We need an inductive proximity sensor, M30 size, for machine builders who want to know that a steel part has arrived without touching it. It goes on conveyors, fixtures and grippers, in coolant and washdown. When one dies the fitter unplugs it and puts in another, so units must switch within 10% of the same distance. We'd make about 50,000 a year. It sells in the middle of the market, so cost matters but failures in the field matter more.

It must reliably see a mild steel plate 12 mm away, from -25 to +70 °C, and follow 500 parts a second. It runs on 24 V DC (12 to 30 V), three wires, PNP, normally open, 150 mA load with no more than 2 V lost. IP67. Customers have 3 mm steel brackets with 30.5 mm holes, M30 x 1.5 fittings and 36 mm spanners. They want 15 mm of setting travel, tighten to 5 N m and sometimes pull twice that. They can keep other metal 50 mm away from the centre line at the face. The cable is their standard M12 A-coded cordset (IEC 61076-2-101). Allow 30 N for plugging in, 100 N pull along the cable and 350 N sideways at the plug's tip for a snagged one. The status light must show from any side with the cordset on. Keep it under 65 mm long, plug included, and under 75 g, because many ride on grippers. IEC 60947-5-2 applies.

We do electronics assembly, resin filling and light machining ourselves. Outside we have the usual firms for moulding, turning, stamping, die casting, pressed powder parts, coil winding, plating, circuit boards and print.

The designer's answer:

**What 12 mm and a snagged cable ask for**

1. **Rated range: 15 mm.** The standard counts on 81% of the rated distance once tolerance, temperature and supply are taken off. 0.81 × 15 = 12.15 mm, just over the 12 mm asked. A flush M30 sensor is normally rated at 10 mm, so only 8.1 mm is assured. The customers can keep metal away from the face, so I choose the non-flush type.
2. **Loads.** With a friction factor of 0.2, 5 N m on an M30 thread clamps with 5 / (0.2 × 0.03) ≈ 830 N, and 10 N m with about 1,670 N. The plug sees 30 N inwards, 100 N outwards and 350 N sideways at its tip.

**Getting the field out and keeping water out**

3. **A plastic barrel, closed at the face.** The alternative is a brass tube with a plastic face. Over the 34.5 mm thread the wall section is about 180 mm², or 6.2 cm³: 52 g in brass, 10 g in PPS-GF40. Brass would take the sensor from about 60 g to about 100 g, past the 75 g limit, and it adds a joint at the wettest end. The PPS face is 1 mm thick and in one piece with the barrel.
4. **An open pot core of MnZn ferrite, 23 mm across, its open side on the front wall.** Range grows with core diameter, so the core takes nearly all the bore. Fired ferrite strays by 2%, so the largest core is 23.46 mm. Six ribs leave 23.8 mm at the front wall, centre the core and let resin pass between them.
5. **100 turns of litz, 15 strands of 0.05 mm.** The bundle is 0.28 mm across and lies 12 to a layer on the bobbin. At about 600 µH, with 1 nF, the tank runs at 1 / (2π√(LC)) ≈ 205 kHz. That is 410 periods for each of 500 parts a second. Steel in the field drains the tank, and the circuit switches on the fall in amplitude.

**Fitting the circuit, then setting it**

6. **One board along the axis, 22 mm wide (23 at its shoulders), 27.5 long and 1 thick.** The components cover about 236 mm². A 23 mm disc across the barrel has 415 mm², so it would be 57% covered before any tracks or wire pads. Two discs need connections between them. The long board has about 590 mm², takes everything on one side, and brings the LED to the rear.
7. **Two resins, with the setting done between them.** A single filling would bury the trimming resistor before the range could be set. So 16 mm of mineral-filled epoxy fixes the core, coil and board front first. R9, about 6.4 mm inside the open mouth, is then laser-trimmed against a steel target at 15 mm. Soft polyurethane fills the rest.
8. **A copper foil sleeve round the oscillator part of the board, soldered to 0 V.** It wraps 350°, because a closed ring round the coil's axis would act as a shorted turn.

**Plug, light and rear seal in one piece**

9. **The rear cap is one milky PSU moulding with the M12 plug.** A bought plug insert and a separate window would add two joints to seal. The LED fires along the axis, and the 15 mm hub glows behind the cordset. PSU softens near 185 °C, which helps when leads are soldered to pins already moulded in.
10. **Strength of the plug.** At the bottom of the 9 mm cup the thread root is 10.77 mm outside and 8.2 mm inside, a section modulus of 81 mm³. 350 N × 9 mm / 81 mm³ ≈ 39 MPa nominal, against a yield of about 70. That leaves out the thread's notch and the sharp corner at the cup's bottom; a stress concentration of 1.8 would reach yield. The 2.5 mm floor between hub and rim also bends, and its stress depends on how firmly the glue holds the rim.
11. **Cap joint.** The rim is glued over 6.5 mm with 0.1 mm of epoxy a side. A 100 N pull over π × 25.8 × 6.5 ≈ 530 mm² is 0.2 MPa.

**Clamping in a 3 mm bracket**

12. **Two PA6-GF30 nuts, 36 mm across flats and 5 mm high, on 34.5 mm of thread.** Travel is 34.5 - 10 - 3 = 21.5 mm. At 10 N m the barrel's thinnest thread section, about 124 mm², carries 13 MPa in tension.
13. **A plain 28 mm neck at the rear carries the label.** With 0.1 mm film it measures 28.2 mm, under the nut's 28.4 mm minor diameter, so nuts pass over it.
14. **Two flats on the thread's rear 10 mm hold the gate scar clear of the nuts.** They cut into about 23% of each turn there. Over 4.2 mm of engagement, 1,670 N still gives only about 8 MPa mean shear in the barrel's thread.

**How the pieces are made at 50,000 a year**

- Barrel: injection moulded, two splits for the thread, 0.75° of draft in the bore, gated on a flat.
- Nuts: injection moulded on unscrewing cores, parted at the flat face.
- Rear cap: injection moulded round the four pins, with the key as a rib along the pull.
- Bobbin and board holder: PBT-GF30, injection moulded.
- Pins: cold headed from C260 brass, nickel and gold plated.
- Core: pressed and sintered, open face ground; no undercuts.
- Shield: blanked from 0.1 mm copper, tab bent, sleeve rolled.
- Label: die-cut polyester film.
- Bought: bare circuit board and its components, litz, PTFE leads, resins.

**Order of assembly**

1. Wind the coil on the bobbin and glue it into the core, ends out through a slot.
2. Glue the holder into the core and the board into the holder; solder the coil ends.
3. Slide the shield up to the board's shoulders and solder its tab. Solder on three 38 mm leads.
4. Dose epoxy into the barrel, face down, and bring barrel and head together. Press the core onto the front wall until the resin cures.
5. Power the head by its leads and trim R9.
6. Hold the cap about 20 mm clear, solder the leads to pins 1, 3 and 4, fold them in and glue the cap home.
7. Face down, draw a vacuum at one 2 mm cap hole and fill through the other. Then stop the first and feed on at 2 bar, which fills the well round the pins, as it lies above both holes; cure.
8. Test, wrap the label, run on both nuts.

**Check against the brief**

- Steel at 12 mm over temperature: to be tested. I estimate 14.8 to 15.2 mm from -25 to +70 °C.
- Units within 10%: each is trimmed; to be tested after the second filling.
- 500 parts a second: to be tested; estimate 1,000.
- Three wires: met, on pins 1, 3 and 4. PNP, normally open, 12 to 30 V, 150 mA, 2 V lost: to be tested; estimate 1.5 V at 200 mA.
- IP67: to be tested after heat cycles, because cold resin pulls on the walls. Flow fronts also meet in the barrel's face, which is vented in the mould and backed by epoxy.
- Bracket hole, M30 x 1.5, 36 mm spanner: met, with a 30 mm thread in the 30.5 mm hole and nuts 36 mm across flats.
- M12 plug: drawn as M12 x 1, A-coded; fit and seal with the cordset to be tested.
- Setting travel of 15 mm: met mechanically, at 21.5 mm, but not proven at full accuracy. Even at the rear of the thread the steel bracket sits only 27.5 mm behind the face and adds an estimated 0.4 mm of range. Further forward it adds more. Test this over the full 15 mm and state it in the instructions. If the range strays too far, the barrel and its thread must grow rearwards; just under 10 mm of length is in hand.
- 5 N m, and twice that: low calculated stresses; to be tested on the moulded threads, also for clamping force lost to creep at 70 °C.
- Plugging and cable pull: low calculated stress, 0.2 MPa in the glue at 100 N; the bond to the PPS is to be tested.
- 350 N sideways: not shown, and to be tested. The thread root has margin only before its notches are counted; the cap floor is the most doubtful place. Round the cup's corner, work out both stresses before release, and thicken the floor if it falls short.
- Light from any side: the hub shows all round; brightness to be tested.
- Length under 65 mm: met, 55 mm.
- Mass under 75 g: met, about 60 g.
- Coolant and washdown: to be tested, above all on the PSU cap, which some fluids can crack under stress.
- Other metal 50 mm from the centre line, and IEC 60947-5-2: to be tested.
- Cost: not costed.

design.py (build123d, millimetres) builds the pieces and their assembly, and ends with product, the parts list, where each made piece names the folder of its shop programs. Its other words: bodies: what moves as one, the first standing still; joins: how the copies of a body hold; joints: a tree, each at 0 in the pose drawn; after: joints that move first; order: each copy with the way it comes from, and how far; show: about six seconds of the product at work; stands: false if it is held, hung or bolted down; mounted: what a wall, door or bench holds; comes_out: pulls right out; in_place: wound, tied or threaded where it sits; yearly: how many are made in a year; spec: the ratings, loads, sizes and flows of such a product; harnesses: wires and cables with their ends, holds and runs, cut to length.

FILE: design.py
"""M30 inductive proximity sensor: plastic barrel, not flush, 15 mm range, PNP normally open, M12 plug."""

from math import cos, radians, sin, tan

from build123d import *


LENGTH = 55
DRAFT = 0.75
SLOPE = tan(radians(DRAFT))
EDGE, LEAD_IN, INNER_R = 0.2, 0.4, 0.4  # broken edges, lead-ins and inside corners
ON_BASE = (Align.CENTER, Align.CENTER, Align.MIN)

# Barrel
THREAD_D, THREAD_PITCH = 30, 1.5  # M30 x 1.5, IEC 60947-5-2
BARREL_L = 42
NECK_D, NECK_L = 28, 6.5
NOSE_L, NOSE_R = 1, 0.4
THREAD_CHAMFER = 0.8
FLAT_L, FLAT_TURN = 10, -70
FRONT_WALL = 1
BORE_D, SEAT_D = 25.2, 26
RIBS, RIB_W, RIB_RAMP = 6, 1.2, 3

# Nuts
NUT_AF, NUT_H, NUT_BEVEL, NUT_SINK, NUT_R = 36, 5, 20, 0.4, 0.5
FRONT_NUT_Z, REAR_NUT_Z = 41.5, 31

# Rating label, wrapped round the neck; its seam and the seam's place are angles
LABEL_T, LABEL_SEAM, LABEL_TURN = 0.1, 1, 160

# Plug: M12 x 1 male, A-coded, IEC 61076-2-101
PLUG_D, PLUG_PITCH, PLUG_THREAD_L, PLUG_CHAMFER = 12, 1, 10, 0.7
LIP_D, LIP_L = 10.6, 1
CUP_D, CUP_DEPTH, CUP_DRAFT = 8.2, 9, 0.5
PIN_D, PIN_CIRCLE, PIN_FREE = 1, 5, 6
KEY_ANGLE, PIN_ANGLES = -90, (-45, -135, 135, 45)  # the key, and pins 1 to 4
KEY_W, KEY_TIP, KEY_L, KEY_R = 1.4, 3, 7.5, 0.6
PIN_L, COLLAR_D, COLLAR_T = 14, 2, 0.7
TAIL_D, SOLDER_CUP_D, SOLDER_CUP_L = 1.5, 0.9, 2
LEAD_L = 38

# Rear cap: one milky moulding with the plug; the status LED lights the hub, which shows all round behind the cordset's nut
CAP_WALL, CAP_FLOOR, GLUE_GAP = 1.5, 2.5, 0.1
HUB_D, HUB_L, WELL_D = 15, 1.5, 8.6
FILL_D, FILL_RADIUS = 2, 9.7  # filling hole and vent
GATE_SINK = 0.3
GUIDE_W, GUIDE_FROM, GUIDE_PLAY, END_PLAY = 4, 9.5, 0.35, 0.7

# Sensing head
CORE_D, CORE_H, CORE_BORE = 23, 8, 5
GROOVE_D, BOSS_D, GROOVE_H = 19.5, 10.5, 5.5
CORE_PLAY = 0.4  # to ribs and bobbin: the ferrite strays 2% as fired
LEAD_SLOT_W, LEAD_SLOT_FROM = 3.5, 6.9
BOBBIN_WALL = 0.8
COIL_D = 18
HOLDER_D, HOLDER_H, HOLDER_WEB, HOLDER_BORE = 8, 4, 5, 2.4
PEG_D, PEG_L = 4.8, 3
HEAD_RESIN_DEPTH = 16  # over the coil's ends, the tank capacitor and the shield's front rim

# Board and shield
BOARD_W, BOARD_L, BOARD_T, BOARD_R = 22, 27.5, 1, 0.5
BOARD_GRIP, NOTCH_PLAY, SHOULDER = 3, 0.2, 0.5
PAD_PITCH, COIL_PAD_Y = 3.6, 22
SHIELD_L, SHIELD_T, SHIELD_PLAY = 14, 0.1, 0.15
SHIELD_START, SHIELD_WRAP = 8, 350
TAB_W, TAB_FROM, TAB_R = 5, 7.5, 0.3

# Surface-mount parts: the room of each package with its solder, and each part's x, y and angle on the board
PACKAGES = {"0603": (2.5, 1, 0.9), "0805": (2.9, 1.5, 0.8), "1206": (4.1, 1.8, 0.9), "side LED": (2.6, 1.9, 0.9),
            "SOD-323": (2.8, 1.5, 1.2), "SMF": (4.3, 1.9, 1.2), "SMA": (6.6, 3.1, 2.4),
            "SOT-23": (3.4, 3, 1.2), "SOT-89": (5.3, 4.6, 1.6), "MSOP-8": (5.9, 3.1, 1.2)}
SMD = {
    "0603": {"C1": (3.9, 10.4, 0), "C2": (7.6, 14.7, 270), "C3": (-7.9, 22.5, 0), "C4": (5.1, 24.7, 90),
             "C5": (7.5, 25.3, 180), "C6": (9.2, 19, 270), "C7": (9.2, 15.9, 270), "C8": (-6.1, 24.1, 0),
             "C9": (-7.8, 4.6, 270), "R1": (-2.6, 14.8, 270), "R2": (-8.7, 24.9, 90), "R3": (-4.8, 22.4, 0),
             "R4": (5.4, 22.3, 180), "R5": (7.8, 22.9, 90), "R6": (9.4, 22.1, 90), "R7": (7.6, 17.9, 270),
             "R8": (-8, 20.1, 270), "R10": (-8.7, 17.7, 180), "R11": (-6.3, 25.7, 0), "R12": (-2.8, 19, 90),
             "R13": (2.4, 17.4, 270), "R14": (5.2, 14.1, 180), "R15": (2.5, 8.1, 180), "R16": (1.4, 10.5, 270),
             "R18": (-6.5, 11, 90), "R19": (-8.5, 7, 0), "R20": (-9.4, 4.6, 270), "R21": (-2.4, 2.4, 270)},
    "0805": {"R9": (-5, 1.9, 0)},
    "1206": {"R17": (-8.6, 13.5, 270)},
    "side LED": {"D3": (0, 1.8, 180)},
    "SOD-323": {"D2": (3.9, 12.2, 0), "D6": (-8.4, 9.5, 90)},
    "SMF": {"D4": (-0.6, 9.8, 270), "D5": (5.3, 7.2, 270)},
    "SMA": {"D1": (8.4, 6, 270)},
    "SOT-23": {"Q1": (0.2, 14, 180), "Q2": (-0.2, 18.6, 270), "Q3": (-5.4, 18.8, 90), "Q4": (7.6, 11.4, 0),
               "Q6": (-5.4, 15, 180), "Q7": (-3.9, 11.2, 90)},
    "SOT-89": {"Q5": (-4.4, 6.3, 270)},
    "MSOP-8": {"U1": (5, 18.2, 270)},
}
WIRE_PADS = {"+24V": ("J1", 5.1, 3), "OUT": ("J2", -0.4, 5.9), "GND": ("J3", 2.6, 5.9)}

REAR_Z = LENGTH - BARREL_L
BORE_L = BARREL_L - FRONT_WALL
PIN_Z = CUP_DEPTH - PIN_FREE
CORE_Z = LENGTH - FRONT_WALL - CORE_H
BOBBIN_Z = CORE_Z + CORE_H - GROOVE_H
BOBBIN_D, BOBBIN_H = GROOVE_D - 2 * CORE_PLAY, GROOVE_H - CORE_PLAY
HUB_R = BOSS_D / 2 + CORE_PLAY + BOBBIN_WALL
HOLDER_Z = CORE_Z - HOLDER_H
BOARD_Z = HOLDER_Z + BOARD_GRIP - BOARD_L
BOARD_SLOT = BOARD_T + 2 * GLUE_GAP
NOTCH_W, NOTCH_L = HOLDER_WEB + 2 * NOTCH_PLAY, BOARD_GRIP + BOARD_R
SHIELD_D, SHIELD_Z = BOARD_W + 2 * SHIELD_PLAY, HOLDER_Z - SHIELD_L
RESIN_Z = LENGTH - FRONT_WALL - HEAD_RESIN_DEPTH

AT_BARREL = Location((0, 0, REAR_Z), (0, 0, FLAT_TURN))
AT_PINS = [Location((PIN_CIRCLE / 2 * cos(radians(a)), PIN_CIRCLE / 2 * sin(radians(a)), PIN_Z)) for a in PIN_ANGLES]
AT_CORE = Location((0, 0, CORE_Z), (0, 0, 90))
AT_BOBBIN = Location((0, 0, BOBBIN_Z), (0, 0, 90))
AT_COIL = Location((0, 0, BOBBIN_Z + BOBBIN_WALL))
AT_HOLDER = Location((0, 0, HOLDER_Z))
AT_BOARD = Location((0, BOARD_T / 2, BOARD_Z), (90, 0, 0))
AT_SHIELD = Location((0, 0, SHIELD_Z))


def lead_slots():
    """The two opposed slots of core and bobbin, for the coil's ends and the resin."""
    with BuildSketch() as slots:
        with PolarLocations(LEAD_SLOT_FROM + CORE_D / 2, 2):
            SlotOverall(CORE_D, LEAD_SLOT_W)
    return slots.sketch


def make_barrel():
    neck, crest, nose_z = NECK_D / 2, THREAD_D / 2, BARREL_L - NOSE_L
    seat, bore, rib, rib_z = SEAT_D / 2, BORE_D / 2, CORE_D / 2 + CORE_PLAY, BORE_L - CORE_H
    with BuildPart() as barrel:
        with BuildSketch(Plane.XZ):
            Polygon((seat + LEAD_IN, 0), (neck, 0), (neck, NECK_L), (crest, NECK_L + THREAD_CHAMFER),
                    (crest, nose_z - THREAD_CHAMFER), (neck, nose_z), (neck, BARREL_L), (0, BARREL_L), (0, BORE_L),
                    (bore - (BORE_L - NECK_L) * SLOPE, BORE_L), (bore, NECK_L), (seat - NECK_L * SLOPE, NECK_L),
                    (seat, LEAD_IN), align=None)
        revolve()
        fillet(barrel.edges().sort_by(Axis.Z)[-1], NOSE_R)
        fillet(barrel.faces().filter_by(Plane.XY).sort_by(Axis.Z)[-2].edges(), INNER_R)
        # Two flats on the mould's seam, down to the thread's root, keep the gate's scar clear of the nuts.
        with BuildSketch(Plane.YZ):
            Polygon((neck, NECK_L), (crest, NECK_L), (crest, NECK_L + FLAT_L + THREAD_CHAMFER), (neck, NECK_L + FLAT_L), align=None)
            mirror(about=Plane.YZ)
        extrude(amount=crest, both=True, mode=Mode.SUBTRACT)
        # Ribs lead the core in, centre it and leave a way for the resin.
        with BuildSketch(*[Plane.XZ.rotated((0, 0, n * 360 / RIBS)) for n in range(RIBS)]):
            Polygon((rib, BORE_L), (rib + CORE_H * SLOPE, rib_z), (bore, rib_z - RIB_RAMP), (bore, BORE_L), align=None)
        extrude(amount=RIB_W / 2, both=True)
    return barrel.part


def make_nut():
    bore, flat, corner = THREAD_D / 2, NUT_AF / 2 - 2 * NUT_H * SLOPE, NUT_AF / 2 + NUT_H
    with BuildPart() as nut:
        with BuildSketch() as hexagon:
            RegularPolygon(NUT_AF / 2, 6, major_radius=False)
            fillet(hexagon.vertices(), NUT_R)
        extrude(amount=NUT_H, taper=DRAFT)
        with BuildSketch(Plane.XZ):
            Polygon((bore, NUT_SINK), (bore + NUT_SINK, 0), (corner, 0),
                    (corner, NUT_H - (corner - flat) * tan(radians(NUT_BEVEL))), (flat, NUT_H),
                    (bore + NUT_SINK, NUT_H), (bore, NUT_H - NUT_SINK), align=None)
        revolve(mode=Mode.INTERSECT)
    return nut.part


def make_label():
    with BuildPart() as label:
        with BuildSketch(Plane.XZ):
            with Locations((NECK_D / 2, 0)):
                Rectangle(LABEL_T, NECK_L, align=Align.MIN)
        revolve(revolution_arc=360 - LABEL_SEAM)
    return label.part


def pin_outline():
    """Half section of a pin: tip, contact, the collar that anchors it in the cap, and the tail with its solder cup."""
    pin, collar, tail, cup = PIN_D / 2, COLLAR_D / 2, TAIL_D / 2, SOLDER_CUP_D / 2
    collar_z, cup_z = PIN_FREE + (CAP_FLOOR - COLLAR_T) / 2, PIN_L - SOLDER_CUP_L
    return [(0, 0), (pin - EDGE, 0), (pin, 2 * EDGE), (pin, collar_z), (collar, collar_z), (collar, collar_z + COLLAR_T),
            (tail, collar_z + COLLAR_T), (tail, PIN_L), (cup, PIN_L), (cup, cup_z), (0, cup_z)]


def make_pin():
    with BuildPart() as pin:
        with BuildSketch(Plane.XZ):
            Polygon(*pin_outline(), align=None)
        revolve()
    return pin.part


def plug_pins():
    return [at * make_pin() for at in AT_PINS]


def make_rear_cap():
    cup, lip, crest, hub, well, rim = CUP_D / 2, LIP_D / 2, PLUG_D / 2, HUB_D / 2, WELL_D / 2, SEAT_D / 2 - GLUE_GAP
    hub_z, well_z, floor_z, rim_z = REAR_Z - HUB_L, CUP_DEPTH + CAP_FLOOR, REAR_Z + CAP_FLOOR, REAR_Z + NECK_L
    mouth, lean = cup + CUP_DEPTH * tan(radians(CUP_DRAFT)), NECK_L * SLOPE
    groove, groove_z = BOARD_T / 2 + GUIDE_PLAY, BOARD_Z - END_PLAY
    pins = plug_pins()
    with BuildPart() as cap:
        with BuildSketch(Plane.XZ) as section:
            Polygon((0, CUP_DEPTH), (cup, CUP_DEPTH), (mouth, EDGE), (mouth + EDGE, 0), (lip, 0), (lip, LIP_L),
                    (crest, LIP_L + PLUG_CHAMFER), (crest, hub_z), (hub - EDGE, hub_z), (hub, REAR_Z), (rim, REAR_Z),
                    (rim - lean, rim_z), (rim - CAP_WALL + lean, rim_z), (rim - CAP_WALL, floor_z),
                    (well + HUB_L, floor_z), (well, well_z), (0, well_z), align=None)
            for corner in ((crest, hub_z), (hub, REAR_Z), (rim - CAP_WALL, floor_z), (well, well_z)):
                fillet(section.vertices().sort_by_distance(corner)[0], INNER_R)
        revolve()
        # A flat on the rim keeps the gate's scar clear of the barrel's seat; the gap-filling epoxy of the joint closes it.
        with BuildSketch(Plane.YZ):
            Polygon((rim - GATE_SINK, REAR_Z), (SEAT_D / 2, REAR_Z), (SEAT_D / 2, rim_z), (rim - GATE_SINK - lean, rim_z), align=None)
        extrude(amount=rim, both=True, mode=Mode.SUBTRACT)
        # The coding key is a rib on the cup's wall.
        with BuildSketch(Plane.XY.offset(CUP_DEPTH).rotated((0, 0, KEY_ANGLE))):
            with Locations((KEY_TIP, 0)):
                RectangleRounded(lip - EDGE - KEY_TIP, KEY_W, KEY_R, align=(Align.MIN, Align.CENTER))
        extrude(amount=-KEY_L, taper=CUP_DRAFT)
        # Two grooved guides take the board's rear corners.
        with BuildSketch(Plane.XY.offset(floor_z)):
            with PolarLocations(GUIDE_FROM, 2):
                Rectangle(rim - CAP_WALL / 2 - GUIDE_FROM, GUIDE_W, align=(Align.MIN, Align.CENTER))
        extrude(amount=rim_z - floor_z, taper=DRAFT)
        with BuildSketch(Plane.YZ):
            Polygon((0, groove_z), (groove, groove_z), (groove, rim_z - 2 * LEAD_IN), (groove + LEAD_IN, rim_z), (0, rim_z), align=None)
            mirror(about=Plane.YZ)
        extrude(amount=BOARD_W / 2 + GUIDE_PLAY, both=True, mode=Mode.SUBTRACT)
        with PolarLocations(FILL_RADIUS, 2, start_angle=90):
            Hole(FILL_D / 2)
        add(pins, mode=Mode.SUBTRACT)
    return cap.part


def make_pot_core():
    with BuildPart() as core:
        Cylinder(CORE_D / 2, CORE_H, align=ON_BASE)
        chamfer(core.edges().sort_by(Axis.Z)[-1], LEAD_IN)
        Hole(CORE_BORE / 2)
        extrude(lead_slots(), amount=CORE_H, mode=Mode.SUBTRACT)
        chamfer(core.edges().group_by(Axis.Z)[0], EDGE)
        with BuildSketch(Plane.XY.offset(CORE_H)):
            Circle(GROOVE_D / 2)
            Circle(BOSS_D / 2, mode=Mode.SUBTRACT)
        extrude(amount=-GROOVE_H, mode=Mode.SUBTRACT)
    return core.part


def make_bobbin():
    bore, rim = HUB_R - BOBBIN_WALL, BOBBIN_D / 2
    lean = (rim - HUB_R) * SLOPE
    with BuildPart() as bobbin:
        with BuildSketch(Plane.XZ):
            Polygon((bore, 0), (rim, 0), (rim, BOBBIN_WALL - lean), (HUB_R, BOBBIN_WALL),
                    (HUB_R, BOBBIN_H - BOBBIN_WALL), (rim, BOBBIN_H - BOBBIN_WALL + lean), (rim, BOBBIN_H),
                    (bore - BOBBIN_H * SLOPE, BOBBIN_H), align=None)
        revolve()
        extrude(lead_slots(), amount=BOBBIN_H, mode=Mode.SUBTRACT)
    return bobbin.part


def make_coil():
    with BuildPart() as coil:
        Cylinder(COIL_D / 2, BOBBIN_H - 2 * BOBBIN_WALL, align=ON_BASE)
        Hole(HUB_R)
    return coil.part


def make_board_holder():
    with BuildPart() as holder:
        with BuildSketch(Plane.XY.offset(HOLDER_H)):
            Circle(HOLDER_D / 2)
        extrude(amount=-HOLDER_H, taper=DRAFT)
        with Locations((0, 0, HOLDER_H)):
            Cylinder(PEG_D / 2, PEG_L, align=ON_BASE)
        chamfer(holder.edges().sort_by(Axis.Z)[-1], EDGE)
        with BuildSketch():
            Circle(HOLDER_BORE / 2)
        extrude(amount=HOLDER_H + PEG_L, taper=DRAFT, mode=Mode.SUBTRACT)
        with BuildSketch():
            with PolarLocations(HOLDER_WEB / 2, 2):
                Rectangle(HOLDER_D, BOARD_SLOT, align=(Align.MIN, Align.CENTER))
        extrude(amount=BOARD_GRIP, mode=Mode.SUBTRACT)
    return holder.part


def make_board():
    side, stop_y = BOARD_W / 2, SHIELD_Z + SHIELD_L - BOARD_Z
    with BuildPart() as board:
        with BuildSketch() as outline:
            # The shield slides along the edges up to two shoulders.
            Polygon((0, 0), (side, 0), (side, stop_y), (side + SHOULDER, stop_y + SHOULDER), (side + SHOULDER, BOARD_L),
                    (0, BOARD_L), align=None)
            mirror(about=Plane.YZ)
            with Locations((0, BOARD_L)):
                Rectangle(NOTCH_W, 2 * NOTCH_L, mode=Mode.SUBTRACT)
            fillet(outline.vertices(), BOARD_R)
        extrude(amount=BOARD_T)
    return board.part


def tab_path():
    """Middle line of the shield's tab: its tip on the board's back, its corner, and where the wrap begins."""
    start = Vector((SHIELD_D + SHIELD_T) / 2, 0).rotate(Axis.Z, SHIELD_START)
    y = (BOARD_T + SHIELD_T) / 2
    return Vector(TAB_FROM, y), Vector(start.X + (start.Y - y) * tan(radians(SHIELD_START)), y), start


def make_shield():
    with BuildPart() as shield:
        with BuildSketch(Plane.XZ.rotated((0, 0, SHIELD_START))):
            with Locations(((SHIELD_D + SHIELD_T) / 2, 0)):
                Rectangle(SHIELD_T, SHIELD_L, align=(Align.CENTER, Align.MIN))
        revolve(revolution_arc=SHIELD_WRAP)
        # Half of the tab stands out behind the sleeve, where the iron reaches it.
        with BuildSketch():
            with BuildLine():
                FilletPolyline(*tab_path(), radius=TAB_R + SHIELD_T / 2)
            trace(line_width=SHIELD_T)
        extrude(amount=TAB_W / 2, both=True)
    return shield.part


def resin(bottom, top):
    """The room that is free inside the barrel between two heights."""
    inside = [AT_BARREL * make_barrel(), make_rear_cap(), *plug_pins(), AT_CORE * make_pot_core(),
              AT_BOBBIN * make_bobbin(), AT_COIL * make_coil(), AT_HOLDER * make_board_holder(),
              AT_BOARD * make_board(), AT_SHIELD * make_shield()]
    skirt, ledge_z = (SEAT_D - CAP_WALL) / 2, REAR_Z + NECK_L
    with BuildPart() as room:
        with BuildSketch(Plane.XZ):
            Polygon((0, CUP_DEPTH + CAP_FLOOR), (LIP_D / 2, CUP_DEPTH + CAP_FLOOR), (LIP_D / 2, REAR_Z), (skirt, REAR_Z),
                    (skirt, ledge_z), (BORE_D / 2, ledge_z), (BORE_D / 2, LENGTH), (0, LENGTH), align=None)
            with Locations((0, bottom)):
                Rectangle(BORE_D / 2, top - bottom, align=Align.MIN, mode=Mode.INTERSECT)
        revolve()
        for piece in inside:
            add(piece, mode=Mode.SUBTRACT)
        for package, places in SMD.items():  # the resin wets each part; its imprint is a box
            with Locations(*[AT_BOARD * Location((x, y, BOARD_T), angle) for x, y, angle in places.values()]):
                Box(*PACKAGES[package], align=ON_BASE, mode=Mode.SUBTRACT)
    return room.part


def make_head_resin():
    return resin(RESIN_Z, LENGTH)


def make_potting():
    return resin(0, RESIN_Z)


def plug_lead(net, number, colour, loop):
    """A wire from its pad to a pin's cup, long enough to be soldered with the cap off; it folds away on the pin's side of the board."""
    x, y, z = AT_PINS[number - 1].position
    side = 1 if y > 0 else -1
    return {"name": f"Lead {number}", "after": "Shield-1",
            "ends": {"pin": {"on": f"Pin-{number}", "by": "solder", "at": [x, y, z + PIN_L], "out": [0, 0, 1]},
                     "pad": {"board": "Board-1", "ref": WIRE_PADS[net][0], "out": [0, side, 0]}},
            "runs": [["pin", LEAD_L, *loop, "pad"]], "wires": [[net, "pin.1", "pad.1", f"AWG28 PTFE {colour}", 0.2]]}


if __name__ == "__main__":
    nut, pin = make_nut(), make_pin()
    assembly = Compound(children=[
        AT_BARREL * make_barrel(),  # Barrel-1
        Location((0, 0, FRONT_NUT_Z)) * nut,  # Nut-1
        Location((0, 0, REAR_NUT_Z)) * nut,  # Nut-2
        Location((0, 0, REAR_Z), (0, 0, LABEL_TURN)) * make_label(),  # Label-1
        Location() * make_rear_cap(),  # Rear cap-1
        *[at * pin for at in AT_PINS],  # Pin
        AT_CORE * make_pot_core(),  # Pot core-1
        AT_BOBBIN * make_bobbin(),  # Bobbin-1
        AT_COIL * make_coil(),  # Coil-1
        AT_HOLDER * make_board_holder(),  # Board holder-1
        AT_BOARD * make_board(),  # Board-1
        AT_SHIELD * make_shield(),  # Shield-1
        Location() * make_head_resin(),  # Head resin-1
        Location() * make_potting(),  # Potting-1
    ])

PINS = [f"Pin-{n + 1}" for n in range(len(PIN_ANGLES))]
UP, DOWN = [0, 0, 1], [0, 0, -1]
DEGREES_A_MM = 360 / THREAD_PITCH
NUT_RUN = (REAR_Z, LENGTH)

product = {
    "name": "M30 inductive proximity sensor",
    "yearly": 50000,
    "pieces": {
        "Barrel": {"folder": "barrel", "material": "PPS-GF40", "finish": "#2e2a35 plastic",
                   "threads": [{"male": True, "d": THREAD_D, "pitch": THREAD_PITCH,
                                "from": [0, 0, NECK_L], "to": [0, 0, BARREL_L - NOSE_L]}]},
        "Nut": {"folder": "nut", "material": "PA6-GF30", "finish": "#3b3943 plastic",
                "threads": [{"male": False, "d": THREAD_D, "pitch": THREAD_PITCH, "from": [0, 0, 0], "to": [0, 0, NUT_H]}]},
        "Label": {"folder": "label", "material": "polyester film", "finish": "#3a3f92 plastic"},
        "Rear cap": {"folder": "rear_cap", "material": "PSU", "finish": "clear",  # a milky, light-scattering grade
                     "threads": [{"male": True, "d": PLUG_D, "pitch": PLUG_PITCH,
                                  "from": [0, 0, LIP_L], "to": [0, 0, PLUG_THREAD_L]}]},
        "Pin": {"folder": "pin", "material": "brass C260", "finish": "gold"},
        "Pot core": {"folder": "pot_core", "material": "ceramic ferrite MnZn", "finish": "dark grey ceramic"},
        "Bobbin": {"folder": "bobbin", "material": "PBT-GF30", "finish": "white plastic"},
        "Coil": {"folder": "coil", "material": "copper winding", "finish": "copper"},
        "Board holder": {"folder": "board_holder", "material": "PBT-GF30", "finish": "white plastic"},
        "Board": {"folder": "board", "material": "FR4", "finish": "green plastic"},
        "Shield": {"folder": "shield", "material": "copper", "finish": "copper"},
        "Head resin": {"folder": "head_resin", "material": "cast epoxy", "finish": "dark grey plastic"},  # flexibilised, mineral-filled
        "Potting": {"folder": "potting", "material": "cast polyurethane", "finish": "clear"},  # soft, Shore A 70
    },
    "bodies": {"sensor": ["Barrel-1"], "front nut": ["Nut-1"], "rear nut": ["Nut-2"]},
    "joins": [
        ["Coil-1", "Bobbin-1", "glue"],
        ["Bobbin-1", "Pot core-1", "glue"],
        ["Board holder-1", "Pot core-1", "glue"],
        ["Board-1", "Board holder-1", "glue"],
        ["Shield-1", "Board-1", "solder"],
        *[["Rear cap-1", pin, "overmould"] for pin in PINS],
        ["Rear cap-1", "Barrel-1", "glue"],
        *[["Head resin-1", wetted, "glue"]
          for wetted in ("Barrel-1", "Pot core-1", "Bobbin-1", "Coil-1", "Board holder-1", "Board-1", "Shield-1")],
        *[["Potting-1", wetted, "glue"] for wetted in ("Barrel-1", "Board-1", "Shield-1", "Rear cap-1", *PINS)],
        ["Label-1", "Barrel-1", "glue"],  # self-adhesive
    ],
    "joints": [  # each nut runs the whole thread once the other is off
        {"name": "front nut", "type": "screw", "on": "sensor", "moves": "front nut", "at": [0, 0, FRONT_NUT_Z], "axis": UP,
         "pitch": THREAD_PITCH, "range": [(z - FRONT_NUT_Z) * DEGREES_A_MM for z in NUT_RUN], "comes_out": True,
         "after": {"rear nut": (REAR_Z - NUT_H - REAR_NUT_Z) * DEGREES_A_MM}},
        {"name": "rear nut", "type": "screw", "on": "sensor", "moves": "rear nut", "at": [0, 0, REAR_NUT_Z], "axis": UP,
         "pitch": THREAD_PITCH, "range": [(z - REAR_NUT_Z) * DEGREES_A_MM for z in NUT_RUN], "comes_out": True,
         "after": {"front nut": (LENGTH + NUT_H - FRONT_NUT_Z) * DEGREES_A_MM}},
    ],
    "harnesses": [
        {"name": "Coil ends", "after": "Board-1",
         "ends": {"coil": {"on": "Coil-1", "by": "lead", "at": [0, -LEAD_SLOT_FROM - LEAD_SLOT_W / 2, AT_COIL.position.Z],
                           "out": DOWN, "row": [1, 0, 0], "pitch": 1},
                  "pads": {"board": "Board-1", "ref": "L1", "out": [0, -1, 0]}},
         "runs": [["coil", 15, "pads"]],
         "wires": [["TANK", "coil.1", "pads.1", "AWG32 orange", 0.002], ["MID", "coil.2", "pads.2", "AWG32 orange", 0.002]]},
        plug_lead("+24V", 1, "brown", [[1.5, -4, 24], [1, -4, 30], [3, -7.5, 32], [5, -7.5, 25]]),
        plug_lead("GND", 3, "blue", [[-4, 2.5, 25], [-5, 4, 32], [-1, 8, 33], [2, 7, 27]]),
        plug_lead("OUT", 4, "black", [[5.5, 2.5, 25], [5.5, 2.5, 33], [0, 3, 34], [-0.5, 5, 27]]),
    ],
    "order": [
        {"put": ["Pot core-1"]},
        {"group": "winding", "steps": [{"put": ["Bobbin-1"]}, {"put": ["Coil-1"], "in_place": "wound"}]},
        {"put": ["@winding"], "from": UP, "travel": 10},
        {"put": ["Board holder-1"], "from": DOWN, "travel": 10},
        {"put": ["Board-1"], "from": DOWN, "travel": 10},
        {"put": ["Shield-1"], "from": DOWN, "travel": 30},
        # A sprung fixture in the open mouth centres the board and presses the core onto the front wall until the resin has cured.
        {"put": ["Barrel-1"], "from": UP, "travel": 45},
        {"put": ["Head resin-1"], "in_place": "poured"},  # dosed before the barrel goes on, cured now
        # The finished head is now set to 15 mm against a steel target: the laser trims R9 through the open mouth.
        {"group": "plug", "steps": [
            {"put": PINS},
            {"put": ["Rear cap-1"], "from": DOWN, "travel": 25}]},  # moulded in place round the pins
        {"put": ["@plug"], "from": DOWN, "travel": 10},
        {"put": ["Potting-1"], "in_place": "poured"},
        {"put": ["Label-1"], "in_place": "wound"},
        {"put": ["Nut-2"], "from": UP, "travel": 30},  # screwed on
        {"put": ["Nut-1"], "from": UP, "travel": 20},  # screwed on
    ],
    "show": [
        {"move": {"front nut": 1620}, "seconds": 1.5},
        {"move": {"rear nut": 1260}, "seconds": 1.5},
        {"light": True, "seconds": 1.5},
        {"move": {"front nut": 0, "rear nut": 0}, "seconds": 1.5},
    ],
    "stands": False,
    "mounted": ["Barrel-1"],  # in the hole of a bracket that the two nuts clamp
    "spec": {
        "size": [(NUT_AF - 2 * NUT_R) / cos(radians(30)) + 2 * NUT_R, NUT_AF, LENGTH],
        "grams": 60, "volts": 24, "watts": 0.5, "ip": 67,
        "mates": [["Barrel-1", "sensor M30"], ["Rear cap-1", "M12 male"]],
        "loads": [{"on": "Rear cap-1", "newtons": 100, "way": DOWN, "at": [0, 0, 0]},
                  {"on": "Rear cap-1", "newtons": 350, "way": [1, 0, 0], "at": [0, 0, 0]},  # the moment of 100 N on the cordset's end
                  {"on": "Rear cap-1", "newtons": 30, "way": UP, "at": [0, 0, CUP_DEPTH]}],
    },
}
